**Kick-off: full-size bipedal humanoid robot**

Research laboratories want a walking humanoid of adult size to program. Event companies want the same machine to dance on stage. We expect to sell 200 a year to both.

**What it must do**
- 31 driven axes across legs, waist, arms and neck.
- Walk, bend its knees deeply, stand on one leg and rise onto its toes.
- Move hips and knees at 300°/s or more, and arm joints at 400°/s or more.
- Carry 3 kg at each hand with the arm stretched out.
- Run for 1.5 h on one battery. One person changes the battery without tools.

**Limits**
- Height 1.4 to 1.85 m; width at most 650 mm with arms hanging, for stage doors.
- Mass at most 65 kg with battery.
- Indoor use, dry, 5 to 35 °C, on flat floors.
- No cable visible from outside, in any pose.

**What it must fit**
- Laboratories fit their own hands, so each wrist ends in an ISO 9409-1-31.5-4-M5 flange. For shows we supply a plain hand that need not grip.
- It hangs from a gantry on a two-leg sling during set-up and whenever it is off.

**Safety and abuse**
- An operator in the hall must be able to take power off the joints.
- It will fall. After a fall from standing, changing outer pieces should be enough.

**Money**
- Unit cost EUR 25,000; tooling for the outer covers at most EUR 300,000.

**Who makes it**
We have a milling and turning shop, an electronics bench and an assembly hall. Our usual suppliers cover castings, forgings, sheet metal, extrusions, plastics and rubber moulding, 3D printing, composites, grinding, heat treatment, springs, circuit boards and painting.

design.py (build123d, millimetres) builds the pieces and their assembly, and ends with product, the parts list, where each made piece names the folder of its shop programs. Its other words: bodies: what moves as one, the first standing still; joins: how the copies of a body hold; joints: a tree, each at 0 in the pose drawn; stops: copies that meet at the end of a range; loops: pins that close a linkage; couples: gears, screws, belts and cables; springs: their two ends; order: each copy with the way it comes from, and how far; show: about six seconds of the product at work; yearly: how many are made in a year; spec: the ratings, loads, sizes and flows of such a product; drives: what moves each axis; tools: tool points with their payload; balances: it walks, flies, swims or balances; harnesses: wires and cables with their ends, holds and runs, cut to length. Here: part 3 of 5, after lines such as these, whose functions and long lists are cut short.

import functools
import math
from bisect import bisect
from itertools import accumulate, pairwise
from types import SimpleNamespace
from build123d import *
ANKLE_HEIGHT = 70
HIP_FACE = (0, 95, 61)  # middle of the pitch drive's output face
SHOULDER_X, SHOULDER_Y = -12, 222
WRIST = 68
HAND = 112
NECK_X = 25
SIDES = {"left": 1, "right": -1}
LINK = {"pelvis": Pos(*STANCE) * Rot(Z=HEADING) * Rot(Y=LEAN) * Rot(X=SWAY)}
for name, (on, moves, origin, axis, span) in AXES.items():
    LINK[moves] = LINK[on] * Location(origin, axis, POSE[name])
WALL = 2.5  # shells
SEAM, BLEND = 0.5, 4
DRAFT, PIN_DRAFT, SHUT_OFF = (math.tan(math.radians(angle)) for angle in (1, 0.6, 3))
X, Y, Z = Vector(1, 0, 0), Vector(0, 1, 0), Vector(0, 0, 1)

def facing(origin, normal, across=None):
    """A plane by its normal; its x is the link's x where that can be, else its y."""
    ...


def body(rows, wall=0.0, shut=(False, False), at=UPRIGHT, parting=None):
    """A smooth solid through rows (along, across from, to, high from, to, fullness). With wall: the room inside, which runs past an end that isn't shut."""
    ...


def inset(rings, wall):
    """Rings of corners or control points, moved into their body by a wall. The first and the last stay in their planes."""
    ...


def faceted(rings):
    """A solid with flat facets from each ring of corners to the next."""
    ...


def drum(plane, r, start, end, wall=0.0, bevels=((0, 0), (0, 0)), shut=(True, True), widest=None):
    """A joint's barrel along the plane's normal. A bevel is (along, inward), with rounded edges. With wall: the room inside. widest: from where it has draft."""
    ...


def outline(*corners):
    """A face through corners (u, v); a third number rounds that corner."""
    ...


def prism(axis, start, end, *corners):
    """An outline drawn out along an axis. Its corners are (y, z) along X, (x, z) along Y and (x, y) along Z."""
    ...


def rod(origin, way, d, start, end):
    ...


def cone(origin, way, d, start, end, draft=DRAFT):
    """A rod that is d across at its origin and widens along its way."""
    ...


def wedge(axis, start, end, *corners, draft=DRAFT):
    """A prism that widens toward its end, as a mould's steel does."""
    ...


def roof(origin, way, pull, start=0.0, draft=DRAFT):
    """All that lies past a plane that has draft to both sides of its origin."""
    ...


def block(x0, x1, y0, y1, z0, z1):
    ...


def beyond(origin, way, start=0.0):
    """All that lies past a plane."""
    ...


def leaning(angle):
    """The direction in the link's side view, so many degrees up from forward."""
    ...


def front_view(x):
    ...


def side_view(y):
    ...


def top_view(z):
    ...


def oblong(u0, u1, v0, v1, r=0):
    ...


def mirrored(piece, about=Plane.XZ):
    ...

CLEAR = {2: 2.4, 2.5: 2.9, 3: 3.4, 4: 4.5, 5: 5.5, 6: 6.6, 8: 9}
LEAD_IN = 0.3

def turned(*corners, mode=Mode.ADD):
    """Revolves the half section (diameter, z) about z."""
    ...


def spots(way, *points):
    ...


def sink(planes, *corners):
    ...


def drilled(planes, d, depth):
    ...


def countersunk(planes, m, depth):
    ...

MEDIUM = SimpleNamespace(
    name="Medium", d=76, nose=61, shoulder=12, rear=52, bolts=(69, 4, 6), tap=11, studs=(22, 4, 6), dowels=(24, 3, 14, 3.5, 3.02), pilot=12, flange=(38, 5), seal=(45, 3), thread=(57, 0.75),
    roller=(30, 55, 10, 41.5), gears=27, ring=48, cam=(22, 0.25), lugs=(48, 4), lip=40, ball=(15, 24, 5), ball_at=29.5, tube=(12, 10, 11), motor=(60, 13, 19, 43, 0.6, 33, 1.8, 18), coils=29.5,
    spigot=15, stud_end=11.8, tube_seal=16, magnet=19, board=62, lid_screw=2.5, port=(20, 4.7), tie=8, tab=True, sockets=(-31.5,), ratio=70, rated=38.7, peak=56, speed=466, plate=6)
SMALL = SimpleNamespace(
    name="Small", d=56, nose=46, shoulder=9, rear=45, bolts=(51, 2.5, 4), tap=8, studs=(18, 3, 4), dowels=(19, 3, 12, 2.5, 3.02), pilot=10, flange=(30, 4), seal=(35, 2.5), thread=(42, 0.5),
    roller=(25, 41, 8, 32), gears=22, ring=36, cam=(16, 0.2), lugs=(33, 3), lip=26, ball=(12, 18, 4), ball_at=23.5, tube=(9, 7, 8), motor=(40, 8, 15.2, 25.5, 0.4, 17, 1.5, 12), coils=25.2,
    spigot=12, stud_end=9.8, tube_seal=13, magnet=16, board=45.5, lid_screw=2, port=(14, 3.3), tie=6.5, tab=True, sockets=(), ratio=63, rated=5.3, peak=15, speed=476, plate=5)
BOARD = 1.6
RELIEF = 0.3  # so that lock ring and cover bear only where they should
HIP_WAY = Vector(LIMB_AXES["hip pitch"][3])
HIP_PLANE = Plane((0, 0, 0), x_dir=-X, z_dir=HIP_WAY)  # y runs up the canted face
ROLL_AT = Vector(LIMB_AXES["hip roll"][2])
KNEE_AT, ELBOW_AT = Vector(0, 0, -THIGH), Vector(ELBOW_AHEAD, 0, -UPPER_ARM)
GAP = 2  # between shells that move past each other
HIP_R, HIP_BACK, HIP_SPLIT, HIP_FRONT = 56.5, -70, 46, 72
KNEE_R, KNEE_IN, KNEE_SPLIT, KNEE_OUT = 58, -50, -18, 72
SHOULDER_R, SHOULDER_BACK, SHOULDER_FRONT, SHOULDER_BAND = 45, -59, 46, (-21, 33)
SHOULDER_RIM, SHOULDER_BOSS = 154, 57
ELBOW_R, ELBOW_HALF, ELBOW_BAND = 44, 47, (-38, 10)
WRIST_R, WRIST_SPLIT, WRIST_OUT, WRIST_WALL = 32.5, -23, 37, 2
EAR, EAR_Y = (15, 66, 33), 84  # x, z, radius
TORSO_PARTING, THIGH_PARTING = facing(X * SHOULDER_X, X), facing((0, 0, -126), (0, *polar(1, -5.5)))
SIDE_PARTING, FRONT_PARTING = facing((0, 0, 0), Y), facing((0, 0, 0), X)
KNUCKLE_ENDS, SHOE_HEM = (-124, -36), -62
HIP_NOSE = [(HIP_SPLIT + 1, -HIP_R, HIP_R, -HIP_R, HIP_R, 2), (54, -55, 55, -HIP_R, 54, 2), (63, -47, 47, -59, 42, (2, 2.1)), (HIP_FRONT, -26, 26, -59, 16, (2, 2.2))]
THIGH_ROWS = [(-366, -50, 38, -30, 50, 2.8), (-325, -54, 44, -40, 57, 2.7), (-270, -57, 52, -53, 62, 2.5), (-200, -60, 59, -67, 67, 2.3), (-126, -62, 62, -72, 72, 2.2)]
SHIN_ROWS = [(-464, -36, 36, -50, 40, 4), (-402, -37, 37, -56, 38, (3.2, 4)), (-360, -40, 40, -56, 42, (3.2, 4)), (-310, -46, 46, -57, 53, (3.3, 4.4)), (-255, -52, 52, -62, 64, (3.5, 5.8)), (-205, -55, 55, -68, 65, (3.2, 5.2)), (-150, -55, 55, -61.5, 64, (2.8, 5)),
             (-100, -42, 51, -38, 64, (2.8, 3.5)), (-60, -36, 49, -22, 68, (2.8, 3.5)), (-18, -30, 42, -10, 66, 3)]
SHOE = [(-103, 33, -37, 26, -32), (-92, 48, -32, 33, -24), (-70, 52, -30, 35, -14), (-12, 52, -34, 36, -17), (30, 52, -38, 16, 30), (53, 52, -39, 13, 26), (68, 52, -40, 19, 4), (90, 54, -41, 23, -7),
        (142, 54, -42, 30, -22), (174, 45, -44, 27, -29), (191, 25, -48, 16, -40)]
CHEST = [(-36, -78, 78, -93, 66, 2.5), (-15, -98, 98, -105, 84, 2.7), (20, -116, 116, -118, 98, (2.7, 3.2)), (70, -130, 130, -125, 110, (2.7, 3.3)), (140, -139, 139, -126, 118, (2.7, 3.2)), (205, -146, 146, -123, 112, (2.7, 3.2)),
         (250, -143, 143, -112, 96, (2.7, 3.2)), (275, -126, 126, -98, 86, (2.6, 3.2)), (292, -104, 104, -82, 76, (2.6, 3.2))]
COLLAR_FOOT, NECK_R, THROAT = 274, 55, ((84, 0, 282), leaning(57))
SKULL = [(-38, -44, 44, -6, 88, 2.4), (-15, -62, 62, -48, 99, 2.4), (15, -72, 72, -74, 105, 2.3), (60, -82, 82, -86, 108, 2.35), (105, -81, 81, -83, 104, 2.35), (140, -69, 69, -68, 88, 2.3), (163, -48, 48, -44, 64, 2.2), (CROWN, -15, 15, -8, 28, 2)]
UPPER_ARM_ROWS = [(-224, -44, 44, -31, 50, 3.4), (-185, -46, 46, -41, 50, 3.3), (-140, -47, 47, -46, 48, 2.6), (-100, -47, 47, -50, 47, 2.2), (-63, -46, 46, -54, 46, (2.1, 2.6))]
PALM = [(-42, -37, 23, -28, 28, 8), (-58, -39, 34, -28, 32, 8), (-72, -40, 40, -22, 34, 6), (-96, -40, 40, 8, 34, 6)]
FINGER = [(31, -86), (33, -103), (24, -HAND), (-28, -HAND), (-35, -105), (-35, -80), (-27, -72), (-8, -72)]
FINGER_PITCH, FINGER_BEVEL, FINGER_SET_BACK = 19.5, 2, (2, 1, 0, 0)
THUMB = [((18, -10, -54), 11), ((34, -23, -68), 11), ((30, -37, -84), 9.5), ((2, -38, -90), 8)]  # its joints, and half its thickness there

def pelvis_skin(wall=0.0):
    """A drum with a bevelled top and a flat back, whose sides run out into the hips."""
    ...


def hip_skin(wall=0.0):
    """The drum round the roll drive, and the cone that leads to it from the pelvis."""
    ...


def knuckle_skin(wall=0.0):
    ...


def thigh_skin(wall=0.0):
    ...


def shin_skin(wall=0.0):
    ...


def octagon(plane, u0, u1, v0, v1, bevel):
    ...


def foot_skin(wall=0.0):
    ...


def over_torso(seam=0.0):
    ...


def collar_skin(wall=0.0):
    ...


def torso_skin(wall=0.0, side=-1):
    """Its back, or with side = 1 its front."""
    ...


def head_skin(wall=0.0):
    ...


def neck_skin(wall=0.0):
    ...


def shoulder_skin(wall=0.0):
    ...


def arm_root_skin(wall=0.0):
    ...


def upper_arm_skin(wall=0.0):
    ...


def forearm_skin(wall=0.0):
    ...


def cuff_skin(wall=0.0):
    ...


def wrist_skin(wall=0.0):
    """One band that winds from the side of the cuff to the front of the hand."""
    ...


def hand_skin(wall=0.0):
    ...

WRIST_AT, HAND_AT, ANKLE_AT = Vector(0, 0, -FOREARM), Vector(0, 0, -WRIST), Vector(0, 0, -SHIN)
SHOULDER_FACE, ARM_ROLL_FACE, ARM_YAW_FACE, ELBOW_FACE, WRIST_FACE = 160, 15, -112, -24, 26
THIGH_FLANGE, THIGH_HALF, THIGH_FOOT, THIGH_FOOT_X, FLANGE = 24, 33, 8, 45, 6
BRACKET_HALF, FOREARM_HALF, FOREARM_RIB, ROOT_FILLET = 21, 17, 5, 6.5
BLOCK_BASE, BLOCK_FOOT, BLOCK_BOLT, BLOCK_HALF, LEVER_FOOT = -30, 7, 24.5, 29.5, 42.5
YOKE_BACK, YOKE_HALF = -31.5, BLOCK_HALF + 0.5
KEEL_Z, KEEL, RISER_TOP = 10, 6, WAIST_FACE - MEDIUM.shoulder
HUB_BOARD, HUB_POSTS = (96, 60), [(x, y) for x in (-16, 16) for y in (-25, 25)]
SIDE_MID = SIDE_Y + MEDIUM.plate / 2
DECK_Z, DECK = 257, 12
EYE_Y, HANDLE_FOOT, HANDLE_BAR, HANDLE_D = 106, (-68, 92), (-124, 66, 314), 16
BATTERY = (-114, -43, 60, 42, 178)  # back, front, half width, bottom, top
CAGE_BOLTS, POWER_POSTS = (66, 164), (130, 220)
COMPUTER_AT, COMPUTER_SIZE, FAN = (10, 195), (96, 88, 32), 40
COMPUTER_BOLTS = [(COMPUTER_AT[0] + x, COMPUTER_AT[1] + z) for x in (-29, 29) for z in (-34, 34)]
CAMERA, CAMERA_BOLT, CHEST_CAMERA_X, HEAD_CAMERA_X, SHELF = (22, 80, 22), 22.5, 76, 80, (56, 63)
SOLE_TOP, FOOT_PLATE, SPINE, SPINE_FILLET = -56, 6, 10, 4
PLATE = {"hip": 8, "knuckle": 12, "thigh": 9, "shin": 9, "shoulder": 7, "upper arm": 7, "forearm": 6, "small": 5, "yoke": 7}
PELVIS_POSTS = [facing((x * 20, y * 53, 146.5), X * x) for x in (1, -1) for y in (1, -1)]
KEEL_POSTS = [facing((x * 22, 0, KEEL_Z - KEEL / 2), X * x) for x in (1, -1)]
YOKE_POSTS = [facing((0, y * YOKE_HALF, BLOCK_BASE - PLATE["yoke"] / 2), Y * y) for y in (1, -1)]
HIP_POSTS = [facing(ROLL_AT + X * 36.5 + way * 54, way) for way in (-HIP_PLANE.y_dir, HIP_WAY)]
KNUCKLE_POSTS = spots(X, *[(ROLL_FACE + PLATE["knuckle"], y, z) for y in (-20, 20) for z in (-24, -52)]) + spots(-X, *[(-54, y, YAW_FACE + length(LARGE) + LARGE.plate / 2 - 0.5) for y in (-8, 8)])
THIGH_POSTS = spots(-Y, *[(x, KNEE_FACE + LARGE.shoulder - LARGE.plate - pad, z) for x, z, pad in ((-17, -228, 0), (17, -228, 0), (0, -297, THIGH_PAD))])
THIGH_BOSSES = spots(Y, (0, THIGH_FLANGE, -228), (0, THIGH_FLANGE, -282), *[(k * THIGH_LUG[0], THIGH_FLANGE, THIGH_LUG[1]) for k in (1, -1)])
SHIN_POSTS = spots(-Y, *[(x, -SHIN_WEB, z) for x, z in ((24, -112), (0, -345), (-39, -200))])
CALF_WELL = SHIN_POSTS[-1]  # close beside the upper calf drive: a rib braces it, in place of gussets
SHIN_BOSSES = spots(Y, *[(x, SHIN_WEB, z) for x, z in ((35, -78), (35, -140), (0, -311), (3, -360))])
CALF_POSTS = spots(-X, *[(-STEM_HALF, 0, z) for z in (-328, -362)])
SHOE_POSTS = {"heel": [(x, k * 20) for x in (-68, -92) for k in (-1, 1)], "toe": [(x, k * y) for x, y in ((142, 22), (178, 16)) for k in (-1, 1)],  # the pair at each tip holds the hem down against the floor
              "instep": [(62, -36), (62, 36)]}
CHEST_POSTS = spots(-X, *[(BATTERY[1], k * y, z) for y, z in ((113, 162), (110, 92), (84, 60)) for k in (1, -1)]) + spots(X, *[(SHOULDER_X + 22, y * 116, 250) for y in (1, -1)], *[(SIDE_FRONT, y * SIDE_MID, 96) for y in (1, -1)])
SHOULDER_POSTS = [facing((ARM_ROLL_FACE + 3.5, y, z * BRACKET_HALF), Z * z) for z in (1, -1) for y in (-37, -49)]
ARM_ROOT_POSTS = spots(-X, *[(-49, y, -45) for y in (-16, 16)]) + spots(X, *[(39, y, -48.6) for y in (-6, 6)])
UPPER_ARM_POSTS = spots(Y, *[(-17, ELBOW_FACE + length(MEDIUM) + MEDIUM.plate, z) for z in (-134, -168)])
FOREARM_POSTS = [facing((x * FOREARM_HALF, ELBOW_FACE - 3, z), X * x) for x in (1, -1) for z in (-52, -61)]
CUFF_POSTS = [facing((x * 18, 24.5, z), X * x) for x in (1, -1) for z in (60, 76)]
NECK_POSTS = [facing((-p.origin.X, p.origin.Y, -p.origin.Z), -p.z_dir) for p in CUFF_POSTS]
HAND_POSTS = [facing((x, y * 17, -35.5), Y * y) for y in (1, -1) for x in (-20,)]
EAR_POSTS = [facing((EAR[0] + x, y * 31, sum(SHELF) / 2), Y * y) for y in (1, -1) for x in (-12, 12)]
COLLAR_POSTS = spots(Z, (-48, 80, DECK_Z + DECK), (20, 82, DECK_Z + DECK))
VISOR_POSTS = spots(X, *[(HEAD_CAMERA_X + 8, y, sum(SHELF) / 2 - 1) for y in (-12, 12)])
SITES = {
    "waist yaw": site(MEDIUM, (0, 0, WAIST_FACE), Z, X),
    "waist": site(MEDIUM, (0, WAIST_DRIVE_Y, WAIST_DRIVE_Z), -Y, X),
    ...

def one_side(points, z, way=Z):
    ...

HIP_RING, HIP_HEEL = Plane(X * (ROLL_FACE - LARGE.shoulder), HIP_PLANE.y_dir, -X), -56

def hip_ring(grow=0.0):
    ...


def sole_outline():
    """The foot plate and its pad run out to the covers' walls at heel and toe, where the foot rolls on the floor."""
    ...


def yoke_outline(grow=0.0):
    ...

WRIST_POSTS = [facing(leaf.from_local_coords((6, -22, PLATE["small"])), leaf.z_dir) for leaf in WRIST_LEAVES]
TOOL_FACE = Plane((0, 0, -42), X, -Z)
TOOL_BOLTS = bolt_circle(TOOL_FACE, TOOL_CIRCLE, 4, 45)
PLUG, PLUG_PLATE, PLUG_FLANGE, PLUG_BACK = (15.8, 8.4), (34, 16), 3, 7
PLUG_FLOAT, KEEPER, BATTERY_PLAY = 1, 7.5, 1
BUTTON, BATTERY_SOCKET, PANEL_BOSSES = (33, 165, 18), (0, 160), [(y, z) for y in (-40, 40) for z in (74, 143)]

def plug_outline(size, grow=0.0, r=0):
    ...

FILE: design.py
def plug_screws(x, toward):
    return spots(toward, *[(x, BATTERY_SOCKET[0] + k * 22.5, BATTERY_SOCKET[1]) for k in (1, -1)])


def make_battery_plug():
    """The pack slides onto it."""
    with BuildPart() as plug:
        for size, reach in ((PLUG_PLATE, PLUG_FLANGE), (PLUG, PLUG_BACK), (PLUG, -9.4 - CAGE_SHEET - PLUG_FLOAT)):
            with BuildSketch(front_view(CAGE_FRONT + PLUG_FLOAT)):
                add(plug_outline(size, r=2))
            extrude(amount=reach)
    return plug.part


def make_plug_keeper():
    """The plug floats in it every way, so that it follows the pack and never holds it."""
    with BuildPart() as keeper:
        for size, grow, deep, mode in (((54, 24), 0, KEEPER, Mode.ADD), (PLUG_PLATE, PLUG_FLOAT, PLUG_FLANGE + PLUG_FLOAT, Mode.SUBTRACT), (PLUG, PLUG_FLOAT, KEEPER, Mode.SUBTRACT)):
            with BuildSketch(front_view(CAGE_FRONT)):
                add(plug_outline(size, grow, 2))
            extrude(amount=deep, mode=mode)
        drilled(plug_screws(CAGE_FRONT, -X), CLEAR[3], KEEPER)
    return keeper.part


GUIDE_Z, GUIDE_HIGH, GUIDE_WALL, FELT = 115, 48, 5, (30, 30, 1.5)
GUIDE_SCREWS = spots(-X, *[(BATTERY[1], 72, z) for z in (-16.5, 16.5)])
BOLT_HIGH, BOLT_THICK, BOLT_TAIL, BOLT_PAD, BOLT_TRAVEL, BOLT_PLAY = 16, 5, 2, 26, 4.5, 0.3  # the pack's two bolts
BOLT_FACE, BOLT_WINDOW = BATTERY[0] - 0.2, (45.5, 62.5, 4)  # window: from, to, half height
STRIKE, STRIKE_PLAY, HOOK = (-103.5, 70), 0.5, 3.5  # the edge behind which a bolt hooks, and how far
BOLT_SPRING = SimpleNamespace(wire=0.5, d=5, coils=9, free=20, fitted=14)
SPRING_SEAT = Vector(BOLT_FACE - BOLT_THICK / 2, BOLT_WINDOW[1] - BOLT_SPRING.fitted, 0)


def make_battery_guide():
    """One on each side of the pack, which it leads in. Its nose is the strike for that side's bolt. Drawn about its own middle height."""
    x, y, t, (catch, edge) = BATTERY[1], BATTERY[2] + BATTERY_PLAY, GUIDE_WALL, STRIKE
    nose, neck = catch - 6.5, catch + 16
    with BuildPart() as guide:
        with BuildSketch():
            add(outline((x, y), (x - 55, y), (nose, y + 4), (nose, edge + 8), (x - t, y + 23), (x, y + 23)))
        extrude(amount=GUIDE_HIGH / 2, both=True)
        with BuildSketch():  # leaves a rib at the top and at the bottom
            add(oblong(neck, x - t, y + t, y + 30, 2))
        extrude(amount=GUIDE_HIGH / 2 - 3, both=True, mode=Mode.SUBTRACT)
        with BuildSketch():
            add(outline((nose, y), (nose, edge + 1.5), (nose + 2.5, edge), STRIKE, (catch, edge + HOOK + 1), (neck - 4, edge + HOOK + 1, 2), (neck - 4, y)))
        extrude(amount=BOLT_HIGH / 2 + BATTERY_PLAY + BOLT_PLAY, both=True, mode=Mode.SUBTRACT)
        drilled([p.offset(t) for p in GUIDE_SCREWS], CLEAR[3], t)
        drilled([p.offset(x - nose) for p in GUIDE_SCREWS], 6.5, neck - nose)  # for the screws and their driver
    return guide.part


def make_battery_bolt():
    """It reaches round the pack's edge, so that the pack bears on metal. The hook's face is square to the pull, and its ramp lets the pack in."""
    x, leg, hook, tip = BOLT_FACE, BATTERY[2] + BOLT_TRAVEL, STRIKE[0] + STRIKE_PLAY, STRIKE[1] + HOOK
    tail, back, pad, step_at, (start, end, high) = x - BOLT_TAIL, x - BOLT_THICK, x - 10, BOLT_WINDOW[0] - 1.5, BOLT_WINDOW
    with BuildPart() as bolt:
        with BuildSketch():
            add(outline((x, BOLT_PAD), (pad, BOLT_PAD, 1), (pad, BOLT_PAD + 3, 1), (tail, BOLT_PAD + 3, 2.2), (tail, step_at, 2.2), (back, step_at), (back, leg + 4, 5), (hook - 5, leg + 4), (hook - 3, leg + 3, 2.2), (hook, leg + 3, 2.2), (hook, tip), (hook + 2, tip),
                        (hook + 10, tip - 5), (hook + 10, leg, 1), (x, leg, 2.2)))
        extrude(amount=BOLT_HIGH / 2, both=True)
        with BuildSketch(front_view(back)):
            add(oblong(start, end, -high, high, 1.6))
        extrude(amount=BOLT_THICK + 1, mode=Mode.SUBTRACT)
    return bolt.part


def make_bolt_spring():
    with BuildPart() as spring:
        with BuildSketch():
            Circle(BOLT_SPRING.d / 2)
            Circle(BOLT_SPRING.d / 2 - BOLT_SPRING.wire, mode=Mode.SUBTRACT)
        extrude(amount=BOLT_SPRING.fitted)
    return spring.part


def make_felt_pad():
    with BuildPart() as pad:
        Box(*FELT, align=(Align.CENTER, Align.CENTER, Align.MIN))
    return pad.part


COMPUTER_PORTS = {"power": (24, -30, 7.5, 7.5), "bus": (24, -6, 17, 4.6), "camera": (24, 24, 8.5, 4.6)}  # out from the plate, up, and the mouth's size


def make_computer():
    """Stands on z = 0 with its fins down; its sockets are at both ends of x."""
    long, wide, high = COMPUTER_SIZE
    with BuildPart() as computer:
        with BuildSketch():
            RectangleRounded(long, wide, 5)
        extrude(amount=high)
        with BuildSketch():
            with GridLocations(5, 1, 9, 1):
                Rectangle(3.5, wide)
        extrude(amount=12, mode=Mode.SUBTRACT)
        for k in (1, -1):
            with BuildSketch(front_view(k * long / 2)):
                add([oblong(y - w / 2, y + w / 2, z - h / 2, z + h / 2) for z, y, w, h in COMPUTER_PORTS.values()])
            extrude(amount=-k * 7, mode=Mode.SUBTRACT)
        drilled(computer_holes(), 3, 8)
    return computer.part


def computer_holes():
    return spots(-Z, *[(x - COMPUTER_AT[0], z - COMPUTER_AT[1], 0) for x, z in COMPUTER_BOLTS])


def make_fan():
    with BuildPart() as fan:
        with BuildSketch():
            RectangleRounded(FAN, FAN, 4)
            Circle(FAN / 2 - 1, mode=Mode.SUBTRACT)
            Circle(10)
            with GridLocations(32, 32, 2, 2):
                Circle(1.7, mode=Mode.SUBTRACT)
        extrude(amount=10)
        with BuildSketch():  # struts
            with PolarLocations(14.5, 4):
                Rectangle(10, 2)
        extrude(amount=1.5)
        with Locations((0, 0, 6)), PolarLocations(13.5, 7):  # blades
            Box(9, 8, 0.8, rotation=(40, 0, 0))
    return fan.part


CAMERA_SOCKET = -34.5


def camera_holes():
    return spots(-Z, (0, CAMERA_BOLT, 0), (0, -CAMERA_BOLT, 0))


def make_depth_camera():
    deep, wide, high = CAMERA
    with BuildPart() as camera:
        with BuildSketch(front_view(-deep / 2)):
            add(oblong(-wide / 2, wide / 2, 0, high, 8))
        extrude(amount=deep)
        drilled(spots(X, *[(deep / 2, y, high / 2) for y in (-27, -9, 9, 27)]), 9, 1)
        drilled(camera_holes(), 3, 6)
        with BuildSketch(front_view(-deep / 2)):  # USB-C socket
            with Locations((CAMERA_SOCKET, high / 2)):
                Rectangle(9, 3.4)
        extrude(amount=7, mode=Mode.SUBTRACT)
    return camera.part


CAGE_SHEET, CAGE_WING, CAGE_DEEP = 3, 119, 60
CAGE_FRONT, CAGE_TOP = BATTERY[1] + CAGE_SHEET, BATTERY[4] + BATTERY_PLAY
CAGE_SCREWS = spots(-X, *[(BATTERY[1], k * SIDE_MID, z) for k in (1, -1) for z in CAGE_BOLTS])
CAGE_POSTS = [p for p in CHEST_POSTS if abs(p.origin.X - BATTERY[1]) < 1]
CAGE_THREADS = CAGE_POSTS + plug_screws(BATTERY[1], -X) + spots(-X, *[(p.origin.X, k * p.origin.Y, GUIDE_Z + p.origin.Z) for k in (1, -1) for p in GUIDE_SCREWS])


def make_battery_cage():
    (_, front, half, low, _), t, high = BATTERY, CAGE_SHEET, CAGE_TOP
    with BuildPart() as cage:
        with BuildSketch(side_view(half - 10)):
            add(outline((front - CAGE_DEEP, low), (front, low, t), (front, high, t), (front - CAGE_DEEP, high), (front - CAGE_DEEP, high + t), (front + t, high + t, 2 * t), (front + t, low - t, 2 * t), (front - CAGE_DEEP, low - t)))
        extrude(amount=2 * (half - 10))
        with BuildSketch(front_view(front)):
            add(cage_wings())
        extrude(amount=t)
        with BuildSketch(front_view(front)):
            add(cage_windows())
        extrude(amount=t, mode=Mode.SUBTRACT)
        countersunk(CAGE_SCREWS, 3, t)
        drilled(CAGE_THREADS, 3, t)
    return cage.part


def cage_wings():
    return outline(*[(k * y, z, r) for k in (1, -1) for y, z, r in ((100, 54, 5), (CAGE_WING, 86, 5), (CAGE_WING, 169, 5))[::k]])


def cage_windows():
    return [plug_outline(PLUG, PLUG_FLOAT, 1), *(oblong(*sorted((k * y0, k * y1)), z0, z1, 8) for k in (1, -1) for y0, y1, z0, z1 in ((8, 34, 72, 132), (88, 106, 104, 150)))]


POWER_BOARD = (108, 104)


def plain_board(size, holes):
    with BuildPart() as board:
        with BuildSketch():
            RectangleRounded(*size, 4)
            with Locations(*holes):
                Circle(1.6, mode=Mode.SUBTRACT)
        extrude(amount=BOARD)
    return board.part


def make_hub_board():
    return plain_board(HUB_BOARD, HUB_POSTS)


POWER_HOLES = [(k * SIDE_MID, z - sum(POWER_POSTS) / 2) for k in (1, -1) for z in POWER_POSTS]


def make_power_board():
    return plain_board(POWER_BOARD, POWER_HOLES)


# ---- The small covers, which are printed, and the turned caps. The covers are cut from the skin. Sided ones are drawn for the left.
POST, POST_FLOOR, REACH = 10.5, 2, 100
TAPPER_FLOOR = 3
CAPS = {"Arm cap": 70, "Knee cap": 80, "Hip cap": 96}
CAP_CENTRES = {CAPS["Knee cap"]: 66}  # a raised middle inside a ring
CAP_RIM, CAP_CORD, CAP_GROOVE, CAP_SPIGOT = 6, 2, (-4.4, -1.8), 5.2
RECESS = 0.8


def hollow(skin, wells=(), keep=(), wall=WALL):
    """The skin less its room. wells: posts on the frame, for screws from outside."""
    add(skin())
    add(skin(wall).cut(*keep, *[rod(p.origin, p.z_dir, POST, 0, REACH) for p in wells]), mode=Mode.SUBTRACT)
    if wells:
        screw_wells(wells)


def screw_wells(posts):
    sink(posts, (6.5, REACH), (6.5, POST_FLOOR), (3.4, POST_FLOOR), (3.4, -1))


def cut_away(*solids):
    for solid in solids:
        add(solid, mode=Mode.SUBTRACT)


def cap_holes(name, *planes):
    sink(planes, (CAPS[name] - CAP_RIM, 1), (CAPS[name] - CAP_RIM, -WALL - 0.5))


def part_of(shell, *regions, less=()):
    with BuildPart() as piece:
        add(shell)
        for region in regions:
            add(region, mode=Mode.INTERSECT)
        cut_away(*less)
    return piece.part


def half(shell, way, at=0):
    return part_of(shell, beyond(Vector(*map(abs, way)) * at, way, SEAM / 2))


def cap_ring_bore(d):
    return d - CAP_RIM + 1 - 2 * CAP_CORD


def make_cap(d):
    spigot, floor, (low, high) = d - CAP_RIM - 0.4, cap_ring_bore(d), CAP_GROOVE
    face = [(CAP_CENTRES[d] - 0.8, 1.5), (CAP_CENTRES[d], 1.1), (CAP_CENTRES[d], 0.7), (d - 0.8, 0.7)] if d in CAP_CENTRES else [(d - 2.4, 1.5)]
    with BuildPart() as cap:
        turned((0, 1.5), *face, (d, 0.3), (d, 0), (spigot, 0), (spigot, high), (floor, high), (floor, low), (spigot, low), (spigot, LEAD_IN - CAP_SPIGOT), (spigot - 2 * LEAD_IN, -CAP_SPIGOT),
               (floor - 2, -CAP_SPIGOT), (floor - 2, -0.5), (0, -0.5))
    return cap.part


def make_cap_ring(d):
    """An O-ring that is squeezed by a quarter in the shell's hole and springs out behind it."""
    with BuildPart() as ring:
        Torus((cap_ring_bore(d) + CAP_CORD) / 2, CAP_CORD / 2)
    return ring.part

def make_waist_cover():
    low, floor, rim = BLOCK_BASE - PLATE["yoke"], BLOCK_BASE, -11
    with BuildPart() as cover:
        turned((0, low), (108, low), (124, -22, 40), (128, rim), (128 - 2 * WALL, rim), (124 - 2 * WALL, -21.5, 38), (110, floor), (0, floor))
        with BuildSketch(top_view(low)):
            add(yoke_outline(0.2))
        extrude(amount=floor - low, mode=Mode.SUBTRACT)
        with BuildSketch(top_view(low)):  # a way for the key to each screw
            add([oblong(-3.5, 3.5, *sorted((k * (YOKE_HALF + POST_FLOOR), k * 70))) for k in (1, -1)])
        extrude(amount=floor - low, mode=Mode.SUBTRACT)
        drilled([p.offset(POST_FLOOR) for p in YOKE_POSTS], CLEAR[3], POST_FLOOR)
    return cover.part


def make_light_lens():
    with BuildPart() as lens:
        with BuildSketch(front_view(-77)):
            add(oblong(-21.9, 21.9, 104.1, 113.9, 4.8))
        extrude(amount=6)
    return lens.part


@functools.cache
def make_left_hip_cover():
    """Of nylon, which bears the heat of the roll drive."""
    with BuildPart() as cover:
        hollow(hip_skin, keep=[rod(ROLL_AT, X, 2 * HIP_R, HIP_BACK, HIP_BACK + WALL)], wall=1.7)
        cut_away(HIP_PLANE * block(-60, 0, HIP_HEEL - 0.5, 27.5, -1, PLATE["hip"] + 0.5), rod(ROLL_AT, X, 2 * HIP_R + 3, HIP_SPLIT, 70))
        cut_away(beyond(X * HIP_SPLIT, X))
        cut_away(prism(X, -1, HIP_SPLIT + 1, (-26, -58), (-18, -58), (-18, -53), (-10, -53), (-10, -45), (-26, -45)),  # no edge runs out thin
                 rod((HIP_SPLIT + 7, 48, 0), Z, 20, -12, 4), prism(X, HIP_SPLIT - 3, HIP_SPLIT + 1, (19, 22), (14, 10), (33, 1)))
        extrude(HIP_RING * hip_ring(0.5), 40, dir=X, mode=Mode.SUBTRACT)
        add([rod(p.origin, p.z_dir, POST, 0, POST_FLOOR) for p in HIP_POSTS])
        sink(HIP_POSTS, (6.8, 4), (6.8, POST_FLOOR), (3.4, POST_FLOOR - 1.7), (3.4, -1))
        cut_away(rod(ROLL_AT, X, 2 * HIP_R + 2, -56, -54.5).cut(rod(ROLL_AT, X, 2 * HIP_R - 1.6, -60, -50)))
        cap_holes("Hip cap", *CAP_SEATS["hip"][1])
    return cover.part


CAP_SEATS = {
    "hip": ("Hip cap", [facing(ROLL_AT + X * HIP_BACK, -X)]),
    "thigh": ("Knee cap", [facing(KNEE_AT + Y * KNEE_OUT, Y)]),
    "shin": ("Knee cap", [facing(Y * KNEE_IN, -Y)]),
    "arm root": ("Arm cap", [facing(X * SHOULDER_BACK, -X), facing(X * SHOULDER_FRONT, X)]),
    "upper arm": ("Arm cap", [facing(ELBOW_AT + Y * k * (ELBOW_HALF + 1), Y * k) for k in (1, -1)]),
}


def make_sole():
    """The tread lies under the covers' hem, and a pad on it is bonded to the foot plate."""
    with BuildPart() as sole:
        with BuildSketch(top_view(SHOE_HEM)):
            add(outline(*[(x, k * wide) for k in (1, -1) for x, wide, *_ in SHOE[::k]]))
        extrude(amount=-SHOE_HEM - ANKLE_HEIGHT - 1, taper=12)
        with BuildSketch(top_view(SHOE_HEM)):
            add(sole_outline())
        extrude(amount=SOLE_TOP - SHOE_HEM, taper=5)
        add(prism(Y, -70, 70, (-110, -50), (-110, -64), (-70, -ANKLE_HEIGHT, 60), (128, -ANKLE_HEIGHT, 150), (194, -63.5), (194, -50)), mode=Mode.INTERSECT)
        cut_away(*[cone((x, y, SOLE_TOP), -Z, 9, -1, 16, 3 * DRAFT) for posts in SHOE_POSTS.values() for x, y in posts])  # ways for the screws
    return sole.part


GRIP = (48, GUIDE_Z - 13, GUIDE_Z + 9, -115.5)  # half width, bottom, top, floor
BOLT_PLACES = {side: Pos(Z=GUIDE_Z) * Rot(X=90 - 90 * s) for side, s in SIDES.items()}


def panel_outline(grow):
    return [(k * (y + grow), z + math.copysign(grow, z - 100), r + grow) for k in (1, -1) for y, z, r in ((48, 183, 10), (85, 121, 12), (60, 16, 14))[::k]]


def grip_pocket(grow):
    wide, low, high, floor = GRIP
    return prism(X, -140, floor + grow, *[(k * (y + grow), z, 5 + grow) for k in (1, -1) for y, z in ((wide - 8, high + grow), (wide, low - grow))[::k]])


def make_battery_panel():
    """Bonded to the pack, which closes the channels of both bolts. Finger and thumb pinch the bolts' pads together in the grip, and draw the pack."""
    back, (start, end, high) = BATTERY[0], BOLT_WINDOW
    floor, wide, coil = BOLT_FACE - BOLT_THICK - BOLT_PLAY, BOLT_HIGH / 2 + BOLT_PLAY, BOLT_SPRING.d / 2 + 0.2
    both = lambda *solids: [place * solid for place in BOLT_PLACES.values() for solid in solids]
    with BuildPart() as panel:
        hollow(torso_skin, keep=[grip_pocket(1.3).cut(block(-140, GRIP[3], -34, 34, GRIP[2] - 1, GRIP[2] + 5)), *both(block(-140, back, start - 7, end - 5, -wide - 8, wide + 8))])
        add(prism(X, -140, -70, *panel_outline(0)), mode=Mode.INTERSECT)
        cut_away(grip_pocket(0), block(-140, -100, -45, 45, 86, 89).cut(body(CHEST, RECESS, parting=TORSO_PARTING)))
        add([rod((back, y, z), -X, 16, 0, 9.5) for y, z in PANEL_BOSSES])
        cut_away(*both(block(floor, back, BOLT_PAD - BOLT_TRAVEL - 1, end, -wide, wide)))  # the channels
        trough = prism(X, floor, BOLT_FACE, *[(y, k * (high - BOLT_PLAY), r) for k in (1, -1) for y, r in ((start, 1.8), (end - BOLT_TRAVEL - 2, 0))[::k]])
        add(both(trough.cut(block(floor, back, SPRING_SEAT.Y, end, -coil, coil))))  # it seats the spring and stops the bolt
        cut_away(rod((back, *BUTTON[:2]), -X, BUTTON[2] + 1, 0, 20))
    return panel.part


@functools.cache
def neck_shell():
    with BuildPart() as shell:
        hollow(neck_skin, NECK_POSTS)
    return shell.part


def make_neck_front_cover():
    return half(neck_shell(), X)


def make_neck_back_cover():
    return half(neck_shell(), -X)


@functools.cache
def make_left_collar():
    """It closes the torso round the neck, the eye post and the handle's foot."""
    with BuildPart() as collar:
        hollow(collar_skin, keep=[beyond(*THROAT, -2), *[rod(p.origin, Z, POST, 0, REACH) for p in COLLAR_POSTS]], wall=2)
        add(over_torso(SEAM), mode=Mode.INTERSECT)
        add([rod(p.origin, Z, POST, 0, 10) for p in COLLAR_POSTS])
        screw_wells(COLLAR_POSTS)
        for (x, y), d in (((NECK_X, 0), 2 * NECK_R + 3), ((SHOULDER_X, EYE_Y), 20), (HANDLE_FOOT, HANDLE_D + 3)):
            drilled(one_side([(x, y)], DECK_Z, -Z), d, REACH)
        cut_away(beyond(*THROAT))  # room for the chin
    return half(collar.part, Y)


def make_right_collar():
    return mirrored(make_left_collar())


@functools.cache
def arm_root_shell():
    with BuildPart() as shell:
        hollow(arm_root_skin, ARM_ROOT_POSTS)
        cut_away(rod((0, 0, 0), X, 2 * SHOULDER_R + 1, SHOULDER_BAND[0] - 1, SHOULDER_BAND[1] + 1), rod((0, 0, 0), X, MEDIUM.d + 5, SHOULDER_BAND[0] - 5, 0),
                 prism(X, SHOULDER_BAND[0] - 5, SHOULDER_BAND[1] + 1, (-25.5, -41), (25.5, -41), (38, -17), (-38, -17)))
        cap_holes("Arm cap", *CAP_SEATS["arm root"][1])
    return shell.part


def make_arm_root_back_cover():
    return half(arm_root_shell(), -X, 8)


def make_arm_root_front_cover():
    return half(arm_root_shell(), X, 8)


@functools.cache
def forearm_shell():
    with BuildPart() as shell:
        hollow(forearm_skin, FOREARM_POSTS)
        cut_away(block(-FOREARM_HALF - 0.3, FOREARM_HALF + 0.3, ELBOW_FACE - PLATE["forearm"] - FOREARM_RIB - 0.3, ELBOW_FACE + 0.3, -48, -30))
        for y in (sum(ELBOW_BAND) / 2 + k * 8 for k in (1, -1)):  # two grooves round the elbow
            cut_away(rod(Y * y, Y, 2 * ELBOW_R + 2, -1, 1).cut(rod(Y * y, Y, 2 * (ELBOW_R - RECESS), -2, 2), beyond(Z * -12, -Z)))
    return shell.part


@functools.cache
def make_cuff_cover_a():
    with BuildPart() as shell:
        hollow(cuff_skin, CUFF_POSTS, wall=WRIST_WALL)
        drilled([SITES["wrist pitch"].plane], SMALL.nose + 1, SMALL.shoulder)
    return half(shell.part, X)


def make_cuff_cover_b():
    return mirrored(make_cuff_cover_a(), Plane.YZ)


@functools.cache
def make_left_wrist_cover():
    edge, sweep = 1 - WRIST_SPLIT, WRIST_R + 2
    cuff_way = [(60, 50), (-edge, 50), (-edge, -26), (-14, -sweep), (60, -sweep)]
    with BuildPart() as cover:
        hollow(wrist_skin, WRIST_POSTS, wall=1.6)
        cut_away(prism(X, -60, 60, *cuff_way), prism(Y, -60, 60, *[(-y, -WRIST - z) for y, z in cuff_way]))
    return cover.part


@functools.cache
def make_hand_cover_a():
    with BuildPart() as shell:
        hollow(hand_skin, HAND_POSTS, wall=WRIST_WALL)
        drilled([SITES["wrist bend"].plane], SMALL.nose + 1, SMALL.shoulder)
    return half(shell.part, Y)


def make_hand_cover_b():
    return mirrored(make_hand_cover_a())


FIST_FLOOR, FIST_WALL = 5, 3


def finger(middle, set_back):
    """Curled into the palm, with bevelled edges."""
    near, far = (middle + k * (FINGER_PITCH / 2 - SEAM - FINGER_BEVEL) for k in (-1, 1))
    curl = [(y, z + set_back) for y, z in FINGER]
    return prism(X, near, far, *curl).fuse(wedge(X, near, near - FINGER_BEVEL, *curl, draft=-1), wedge(X, far, far + FINGER_BEVEL, *curl, draft=-1))


def thumb():
    joints = [Vector(p) for p, _ in THUMB]
    ways = [(b - a).normalized() for a, b in pairwise(joints)]
    planes = [Plane(p, (a + b).cross(Z), a + b) for p, a, b in zip(joints, ways[:1] + ways, ways + ways[-1:])]
    return faceted([octagon(plane, -r, r, -r, r, r / 2) for plane, (_, r) in zip(planes, THUMB)])


@functools.cache
def make_left_fist():
    top, palm = TOOL_FACE.origin.Z, [octagon(top_view(z), *sizes) for z, *sizes in PALM]
    core = lambda wall: prism(X, wall - 35, 35 - wall, *[tuple(p)[:2] for p in octagon(Plane.XY, wall - 31, 27 - wall, 8 + wall - HAND, -73 - wall, 9 - wall / 2)])
    with BuildPart() as fist:
        add(faceted(palm))
        add(core(0))
        add([finger((k - 1.5) * FINGER_PITCH, set_back) for k, set_back in enumerate(FINGER_SET_BACK)])
        add(thumb())
        room = (faceted(inset(palm[::-1], FIST_WALL)) & block(-50, 50, -50, 50, -88, top - FIST_FLOOR)).fuse(core(FIST_WALL))
        cut_away(room.cut(*[rod(p.origin, -Z, 13, 0, REACH) for p in TOOL_BOLTS]))
        add(rod(TOOL_FACE.origin, Z, 19.7, 0, 3))
        drilled([top_view(top + 3)], 12, FIST_FLOOR + 4)
        sink(TOOL_BOLTS, (9.2, REACH), (9.2, FIST_FLOOR), (5.5, FIST_FLOOR), (5.5, 0))
    return fist.part


@functools.cache
def make_left_forearm_front_shell():
    return half(forearm_shell(), X, 3)


def make_right_forearm_front_shell():
    return mirrored(make_left_forearm_front_shell())


@functools.cache
def make_left_forearm_back_shell():
    return half(forearm_shell(), -X, 3)


def make_right_forearm_back_shell():
    return mirrored(make_left_forearm_back_shell())


def make_right_hip_cover():
    return mirrored(make_left_hip_cover())


def make_right_wrist_cover():
    return mirrored(make_left_wrist_cover())


def make_right_fist():
    return mirrored(make_left_fist())


# ---- The large shells, which are moulded, and the printed visor between them. A moulded one is an outer form less the room in it; its mould is cut from the same two solids.
BOSS, BOSS_SCREW = 8.4, 4.2
GUSSET, GUSSET_SLOPE = 1, 0.6
RIB, RIB_HIGH = 1.2, 7.5
THIGH_RIBS, SHIN_RIBS = (sorted({z, *(p.origin.Z for p in bosses)}, reverse=True) for z, bosses in ((-142, THIGH_BOSSES), (CALF_WELL.origin.Z, SHIN_BOSSES)))
LIP, LIP_PLAY = 2.6, 0.15
THIGH_LAPS, SHIN_LAPS = [(1, -334, -129), (-1, -308, -129)], [(1, -376, -24), (-1, -206, -66)]  # front or back seam, from, to
UPPER_ARM_TIES = [(-29, -128), (-29, -175), (31, -153)]
CALF_CREASES = [[(50, -116), (26, -86), (-2, -86), (-34, -146), (-44, -196)], [(44, -140), (20, -108), (6, -108), (-16, -152)]]
STRAP_CREASE, STRAP_PIVOT = [(-8, -369), (-2, -425)], 14
CALF_PANEL = [(-80, -208), (-50, -215), (-6, -292), (-26, -390)]
FORK_STRAP = [(-19.5, -460, 19), (19.5, -460, 19), (23, -406, 30), (50, -360), (60, -360)]
ANKLE_OPENING = [(-58, 38, 12), (12, 42, 30), (37, 31, 6)]
ANKLE_NOTCH = [(-34, 42), (-30, -14), (-16, -29, 10), (14, -29, 14), (36, -4, 10), (56, 42)]  # the shin leans into it, up to the tongue
HEEL_SEAM, TOE_SEAM = [(3, -72), (1, -48), (-18, -24), (-22, 40)], [(63, -72), (80, -36), (100, -24), (126, -22), (134, 40)]
BELT_LINE = [(72, 136), (113, 72), (170, 62)]
CHEST_HEM, BACK_HEM = (Z * -10, leaning(-83)), (Z * -11, leaning(-88))  # the back's passes over the pelvis when the torso leans back and turns
HELMET_SEAMS = [[(-100, 118), (-30, 124), (10, 112), (30, 104)], [(9, 115), (10, 150)], [(7, 30), (19, -16)]]
JAW_LINE, FACE_SEAM = [(-100, 12), (-6, -4, 20), (30, -33, 20), (120, -33), (120, -60), (-100, -60)], ((56, 0, 66), leaning(2))
CHIN = (62, 0, -33), leaning(-66)  # it slopes up to pass over the collar when the head is bowed and turned


def gussets(post):
    """Two crossed webs that brace a boss or a well against the wall."""
    ends = [(high, BOSS - 1 + 2 * GUSSET_SLOPE * (high - 2), GUSSET + 2 * PIN_DRAFT * (high - 2)) for high in (2, 48)]
    return [Solid.make_loft([(post.offset(high) * oblong(-long / 2, long / 2, -thick / 2, thick / 2).rotate(Axis.Z, turn)).outer_wire() for high, long, thick in ends], ruled=True) for turn in (0, 90)]


def hoops(rows, parting, side, levels, whole):
    """Ribs across a leg's shell. So many at the top run from seam to seam; the others run out halfway, clear of frame, cranks and rods."""
    room, deep, ribs = body(rows, WALL + RIB_HIGH, parting=parting), 45, []
    for z in levels:
        arch = (top_view(z) * oblong(-99, 99, -99, 99) & room).edges().sort_by(lambda edge: side * (edge @ 0.5).Y)[-1]
        crest = sorted((arch @ (k / 10) for k in range(11)), key=lambda p: p.X)
        crest = [*([crest[5] + (-20, side * (RIB_HIGH + 2), 0), *crest[5:]] if z in levels[whole:] else [crest[0] - (RIB_HIGH + 2, side, 0), *crest]), crest[-1] + (RIB_HIGH + 2, -side, 0)]
        profile = outline(*[(side * y, k * (RIB / 2 + PIN_DRAFT * y)) for k in (1, -1) for y in (0, deep)[::k]])
        ribs.append(Solid.make_loft([(Pos(p) * (Plane.YZ * profile)).outer_wire() for p in crest], ruled=True))
    return ribs


def moulding(skin, parting, side, wells=(), bosses=(), outside=(), inside=(), head=(6.5, 3.4, POST_FLOOR), ribs=()):
    """wells take screws from outside, bosses take them from inside; in a shell with ribs both have gussets. The cavity's steel forms what is cut `outside`, the core's what is cut `inside`."""
    plane, (wide, hole, floor) = facing(parting.origin, parting.z_dir * side).offset(SEAM / 2), head
    wells = [p for p in wells if p.z_dir.dot(plane.z_dir) > 0.9]
    pins = [cone(p.origin, p.z_dir, wide, floor, REACH, PIN_DRAFT).fuse(rod(p.origin, p.z_dir, hole, -0.5, floor)) for p in wells]
    stand = lambda p, d, high: cone(p.origin, p.z_dir, d, 0, high, PIN_DRAFT).fuse(*gussets(p)) if ribs and p is not CALF_WELL else cone(p.origin, p.z_dir, d, 0, high, PIN_DRAFT)
    posts = [stand(p, wide + 3.6, REACH) for p in wells] + [stand(p, BOSS, 50).cut(cone(p.origin, p.z_dir, 3.6, 0, 50, -PIN_DRAFT)) for p in bosses]
    ribs = [rib.cut(*[rod(p.origin, p.z_dir, BOSS - 2, 0, 50) for p in bosses]) for rib in ribs] if bosses else ribs
    return SimpleNamespace(parting=plane, form=part_of(skin(), beyond(plane.origin, plane.z_dir), less=[*outside, *pins]), rooms=[skin(WALL).cut(*posts, *ribs), *inside], lips=[])


def with_land(skin, land):
    """A skin whose outer form also takes in a part of the core, which shuts on the cavity there."""
    return lambda wall=0.0: skin(wall) if wall else skin().fuse(land)


def lapped(shell, skin, side, laps):
    """Along the seams, the inner half of the outer shell's wall runs on as a lip, into a rebate of the inner shell, whose ribs back it from inside."""
    for end, low, high in laps:
        strip = (shell.parting * oblong(-500, 500, -500, 500) & block(*sorted((end * 5, end * 90)), -50, 50, low - SEAM * (side < 0), high + SEAM * (side < 0))).face()
        if side > 0:
            shell.lips.append(Solid.extrude((strip & Pos(X=-end * LIP_PLAY) * skin(WALL / 2)).cut(skin(WALL)).face(), -Y * LIP))
        else:
            shell.rooms.append(Solid.extrude(Pos(Y=SEAM - LIP_PLAY) * (strip & skin(WALL / 2)).cut(Pos(X=-end * LIP_PLAY) * skin(WALL)).face(), -Y * LIP))
    return shell


def moulded(shell):
    with BuildPart() as piece:
        add(shell.form)
        cut_away(*shell.rooms)
        for lip in shell.lips:
            add(lip)
    return piece.part


def cap_pins(link):
    name, seats = CAP_SEATS[link]
    return [rod(p.origin, p.z_dir, CAPS[name] - CAP_RIM, -WALL - 0.3, 1) for p in seats]


def crease(side, width, points, floor):
    """A shallow groove along a line of points in the side view."""
    line = [Vector(*p) for p in points]
    ways = [(b - a).normalized() for a, b in zip(line, line[1:])]
    across = [(a + b).cross(Z) * (width / 2 / (1 + a.dot(b))) for a, b in zip(ways[:1] + ways, ways + ways[-1:])]
    return wedge(Y, -side, side * 90, *[tuple(p + n * k)[:2] for k in (1, -1) for p, n in list(zip(line, across))[::k]]).cut(floor)


def pelvis_shell(side):
    hips = [roof(HIP_FACE, HIP_WAY, X, -2.3).rotate(Axis.Z, turn) for turn in (0, 180)]
    light = wedge(X, -68, -92, (-22, 104, 4.9), (22, 104, 4.9), (22, 114, 4.9), (-22, 114, 4.9))
    slots = [window(-40, -80, k * 52 - 5, k * 52 + 5, 159, 163, 1.9) for k in (1, -1)]
    hems = [rod(HIP_PLANE.y_dir * -7 + HIP_FACE, HIP_WAY, 110, -8, 0).rotate(Axis.Z, turn) for turn in (0, 180)]  # they blunt the edges under the hips
    return moulding(pelvis_skin, FRONT_PARTING, side, PELVIS_POSTS + KEEL_POSTS, outside=[*hips, light, *slots], inside=[rod((0, 0, RISER_TOP), Z, 80, 0, 20), *hems])


def torso_shell(side, posts, cuts):
    rims = [roof((SHOULDER_X, k * SHOULDER_RIM, 0), Y * k, X, -0.1, SHUT_OFF) for k in (1, -1)]
    hem = [beyond(*(CHEST_HEM if side > 0 else BACK_HEM))]
    return moulding(functools.partial(torso_skin, side=side), TORSO_PARTING, side, posts, outside=[*rims, over_torso(), *hem * (side > 0), *cuts], inside=hem * (side < 0))


def window(start, end, y0, y1, z0, z1, r, draft=DRAFT):
    return wedge(X, start, end, (y0, z0, r), (y1, z0, r), (y1, z1, r), (y0, z1, r), draft=draft)


def chest_shell():
    """With the camera's window and the air inlet."""
    return torso_shell(1, CHEST_POSTS, [window(86, 120, -35, 35, DECK_Z - 19, DECK_Z - 3, 7, SHUT_OFF), *[window(97, 120, -28, 28, z, z + 2.5, 1.2, SHUT_OFF) for z in range(40, 73, 8)]])


def back_shell(upper):
    other = wedge(X, 0, -140, *[(k * y, z) for k in (1, -1) for y, z in (*BELT_LINE, (170, -60 if upper else 320))[::k]], draft=PIN_DRAFT)
    vents = [window(-76, -110, y - 1.5, y + 1.5, 240, 266, 1.4) for y in range(-32, 33, 8)] + [window(-56, -110, k * 112 - 12, k * 112 + 12, z, z + 2.5, 1.2) for k in (1, -1) for z in (212, 220, 228)]
    lands = [roof((SHOULDER_X, k * 129, 0), Y * k, X) for k in (1, -1)]  # flats for the gate
    slots = [window(-70, -120, k * 52 - 6, k * 52 + 6, -8, -3, 2.4) for k in (1, -1)]
    return torso_shell(-1, CHEST_POSTS[:4] if upper else CHEST_POSTS[4:], [other, wedge(X, -70, -140, *panel_outline(0)), *(vents if upper else lands + slots)])


def knuckle_shell(side):
    """The front half's core reaches through the hip drum's place into the nose."""
    hem = roof(Z * KNUCKLE_ENDS[0], -Z, X)
    if side < 0:
        return moulding(knuckle_skin, FRONT_PARTING, side, KNUCKLE_POSTS, outside=[hem, cone((0, 0, 0), -X, 2 * (HIP_R + GAP), -1, 80, SHUT_OFF)])
    way = cone(X * HIP_NOSE[0][0], -X, 2 * (HIP_R + 1), -RELIEF, 50)
    return moulding(with_land(knuckle_skin, way), FRONT_PARTING, side, KNUCKLE_POSTS, outside=[hem], inside=[way])


def thigh_shell(side):
    knee = cone(KNEE_AT + Y * (KNEE_SPLIT + 0.7), -Y, 2 * (KNEE_R + GAP), 0, 70)
    crook = wedge(Y, THIGH_FLANGE + 1, -30, (-23, -330), (-19, -321), (-13, -329)).cut(cone((-25.8, THIGH_FLANGE, -323.5), Y, 12.2, -60, 5))  # room for the fillet of the frame's collar
    ribs = hoops(THIGH_ROWS, THIGH_PARTING, side, THIGH_RIBS, 3)
    shell = moulding(thigh_skin, THIGH_PARTING, side, THIGH_POSTS, THIGH_BOSSES * (side > 0), [roof(THIGH_PARTING.origin, Z, Y, -0.1), *(cap_pins("thigh") if side > 0 else [knee])], [knee, crook] * (side > 0), ribs=ribs)
    return lapped(shell, thigh_skin, side, THIGH_LAPS)


def shin_shell(side):
    """It ends in a strap over the fork's cheek."""
    ankle = wedge(Y, -side, side * 70, *CALF_PANEL, *FORK_STRAP, (60, -480), (-80, -480), draft=SHUT_OFF)
    floor = body(SHIN_ROWS, 1.2, parting=SIDE_PARTING)
    creases = [*(crease(side, 4, line, floor) for line in (*CALF_CREASES[:1 + (side > 0)], STRAP_CREASE)), cone(ANKLE_AT, Y * side, STRAP_PIVOT - 1, 20, 50).cut(floor)]
    knee = cone(Y * (KNEE_SPLIT - 0.5), Y, 2 * (KNEE_R + GAP) + 1, 0, 90, SHUT_OFF)
    ribs = hoops(SHIN_ROWS, SIDE_PARTING, side, SHIN_RIBS, 1 if side > 0 else 3)
    shell = moulding(shin_skin if side > 0 else with_land(shin_skin, knee), SIDE_PARTING, side, SHIN_POSTS, SHIN_BOSSES * (side > 0), [ankle, *creases, *([knee] if side > 0 else cap_pins("shin"))], [knee] * (side < 0), ribs=ribs)
    return lapped(shell, shin_skin, side, SHIN_LAPS)


def calf_shell():
    skin = lambda wall=0.0: body([(z, right - 1, left + 1, *rest) for z, right, left, *rest in SHIN_ROWS[1:-2]], wall, parting=FRONT_PARTING)
    edge = [(x - SEAM / 2, z - SEAM / 2) for x, z in CALF_PANEL]
    rest = prism(Y, -70, 70, *edge, (-30, -410), (0, -410), (0, -140), (-80, -140)).cut(*[cone(p.origin, p.z_dir, 10.1, 0, REACH, PIN_DRAFT) for p in CALF_POSTS])
    ends = [roof(Z * (CALF_PANEL[0][1] + 8), Z, X, draft=SHUT_OFF), beyond((edge[-1][0], 0, edge[-1][1] + 1), leaning(-100))]
    return moulding(skin, facing(X * (CALF_PANEL[2][0] - 2), X), -1, CALF_POSTS, outside=ends, inside=[rest])


def shoe_shell(name):
    """Heel and toe cap lie under the edges of the instep."""
    both = lambda corners: [(x, k * y, r) for k in (1, -1) for x, y, r in corners[::k]]
    recess = lambda *corners: wedge(Z, -32, 32, *corners, draft=SHUT_OFF).cut(foot_skin(RECESS))
    ankle = [wedge(Z, -42, 40, *both(ANKLE_OPENING), draft=SHUT_OFF), prism(Y, -60, 60, *ANKLE_NOTCH)]
    instep = lambda seam: prism(Y, -70, 70, *[(x + k * seam, z + seam) for k, line in ((1, HEEL_SEAM), (-1, TOE_SEAM)) for x, z in line[::-k]])
    bosses = spots(Z, *[(x, y, SOLE_TOP + FOOT_PLATE) for x, y in SHOE_POSTS[name]])
    if name == "instep":
        outside = [*ankle, beyond(X * -22, leaning(177)), beyond(X * 136, leaning(3)), *[recess(*[(x, y + v, r) for x, v, r in both([(58, 0.5, 0.4), (120, 0.5, 0.4)])]) for y in (-9, 9)]]
        return moulding(foot_skin, top_view(SHOE_HEM), 1, (), bosses, outside, [block(-40, 150, -65, 65, -65, 35).cut(instep(SEAM))])
    outside = [*ankle, beyond(X * 30, X), recess(*both([(-89, 27, 2), (-74, 29, 2)]))] if name == "heel" else [beyond(X * 30, -X)]
    return moulding(foot_skin, top_view(SHOE_HEM), 1, (), bosses, [instep(0), *outside])


def shoulder_shell(side):
    """Through the hole in its front the driver reaches the roll drive's screws."""
    return moulding(shoulder_skin, Plane.XY, side, SHOULDER_POSTS, inside=[rod(X * SHOULDER_BAND[1], X, 33, -WALL - 1, 1)])


def upper_arm_shell(side):
    band = drum(facing(ELBOW_AT, Y, -Z), ELBOW_R + 2.5, ELBOW_BAND[0] - 1, ELBOW_BAND[1] + 1, widest=0)
    cuts, ties = [roof(Z * UPPER_ARM_ROWS[-1][0], Z, Y, -0.1), *cap_pins("upper arm")], spots(Y * side, *[(x, side * SEAM / 2, z) for x, z in UPPER_ARM_TIES])
    return moulding(upper_arm_skin, SIDE_PARTING, 1, UPPER_ARM_POSTS, ties, cuts, [band]) if side > 0 else moulding(upper_arm_skin, SIDE_PARTING, -1, ties, (), cuts, [band], (8.6, 4.6, TAPPER_FLOOR))


def helmet():
    ear, floor = Vector(EAR[0], EAR_Y, EAR[1]), body(SKULL, 1.0, parting=SIDE_PARTING)
    cuts = [wedge(Y, -1, 90, *JAW_LINE), roof(*FACE_SEAM, Y), *(crease(1, 1, line, floor) for line in HELMET_SEAMS), rod(ear, Y, 56, -0.8, 1).cut(rod(ear, Y, 51, -2, 2))]
    return moulding(head_skin, SIDE_PARTING, 1, EAR_POSTS, outside=cuts, inside=[rod((0, 0, 0), leaning(-60), 110, 0, 100)])


def make_visor():
    lenses = prism(X, 70, 120, *[(y, SHELF[1] + z, 7) for y, z in ((-35, 3), (35, 3), (35, 19), (-35, 19))])
    with BuildPart() as visor:
        hollow(head_skin, VISOR_POSTS)
        add(roof(*FACE_SEAM, Y), mode=Mode.INTERSECT)
        cut_away(lenses, prism(Y, -90, 90, *JAW_LINE), beyond(*CHIN), rod((0, 0, 0), leaning(-60), 110, 0, 100))
        cut_away(block(HEAD_CAMERA_X, HEAD_CAMERA_X + CAMERA[0] / 2 + SEAM, -20, 20, SHELF[1] - RELIEF, SHELF[1] + 3))  # the posts clear the camera
    return visor.part


def make_pelvis_front_shell():
    return moulded(pelvis_shell(1))


def make_pelvis_back_shell():
    return moulded(pelvis_shell(-1))


def make_knuckle_front_shell():
    return moulded(knuckle_shell(1))


def make_knuckle_back_shell():
    return moulded(knuckle_shell(-1))


def make_shoulder_cover_a():
    return moulded(shoulder_shell(1))


def make_shoulder_cover_b():
    return moulded(shoulder_shell(-1))


def make_calf_cover():
    return moulded(calf_shell())


def make_heel_cover():
    return moulded(shoe_shell("heel"))


def make_instep_cover():
    return moulded(shoe_shell("instep"))


def make_toe_cover():
    return moulded(shoe_shell("toe"))


def make_chest_shell():
    return moulded(chest_shell())


def make_upper_back_shell():
    return moulded(back_shell(upper=True))


def make_lower_back_shell():
    return moulded(back_shell(upper=False))


@functools.cache
def make_left_helmet():
    return moulded(helmet())


def make_right_helmet():
    return mirrored(make_left_helmet())


@functools.cache
def make_left_thigh_outer_shell():
    return moulded(thigh_shell(1))


def make_right_thigh_outer_shell():
    return mirrored(make_left_thigh_outer_shell())


@functools.cache
def make_left_thigh_inner_shell():
    return moulded(thigh_shell(-1))


def make_right_thigh_inner_shell():
    return mirrored(make_left_thigh_inner_shell())


@functools.cache
def make_left_shin_outer_shell():
    return moulded(shin_shell(1))


def make_right_shin_outer_shell():
    return mirrored(make_left_shin_outer_shell())


@functools.cache
def make_left_shin_inner_shell():
    return moulded(shin_shell(-1))


def make_right_shin_inner_shell():
    return mirrored(make_left_shin_inner_shell())

@functools.cache
def make_left_upper_arm_outer_shell():
    return moulded(upper_arm_shell(1))


def make_right_upper_arm_outer_shell():
    return mirrored(make_left_upper_arm_outer_shell())


@functools.cache
def make_left_upper_arm_inner_shell():
    return moulded(upper_arm_shell(-1))


def make_right_upper_arm_inner_shell():
    return mirrored(make_left_upper_arm_inner_shell())


# ---- Fitting: where each copy goes, on which body, and in which order
PLACES, SCREWS, COPIES, LAST_STEPS, LAID, CLIPS, BEARINGS = {}, {}, [], [], {}, {}, {}
BODIES, JOINS, JOINTS, STOPS, SPRINGS, COUPLES, LOOPS, DRIVES, UNITS = {"pelvis": []}, [], [], [], [], [], [], [], {}
STOCK_LENGTHS = (5, 6, 8, 10, 12, 14, 16, 18, 20, 25, 30, 35)


def flip(v, s):
    x, y, z = v
    return Vector(x, s * y, z)


def on(link, plane, s=1):
    """The place in the product of a plane drawn in a link; s = -1 takes it over to the right side."""
    return LINK[link] * Plane(flip(plane.origin, s), flip(plane.x_dir, s), flip(plane.z_dir, s)).location


def point(place, v=(0, 0, 0)):
    return (place * Pos(Vector(v))).position


def way(place, v=Z):
    return (point(place, v) - place.position).normalized()


def put(piece, link, place=None):
    PLACES.setdefault(piece, []).append(LINK[link] if place is None else place)
    BODIES.setdefault(link, []).append(copy := f"{piece}-{len(PLACES[piece])}")
    COPIES.append(copy)
    return copy


def step(copies, place=None, v=Z, travel=40):
    return {"put": [copies] if isinstance(copies, str) else list(copies), **({"from": way(place, v), "travel": travel} if place else {})}


def then(first, place, v):
    """The same step, with a further move on the way out."""
    return {"put": first["put"], "path": [*first.get("path", [first.get("from", Z) * first.get("travel", 0)]), point(place, v) - place.position]}


def aside(name, steps, place=None, v=Z, travel=40):
    return [{"group": name, "steps": steps}, step("@" + name, place, v, travel)]
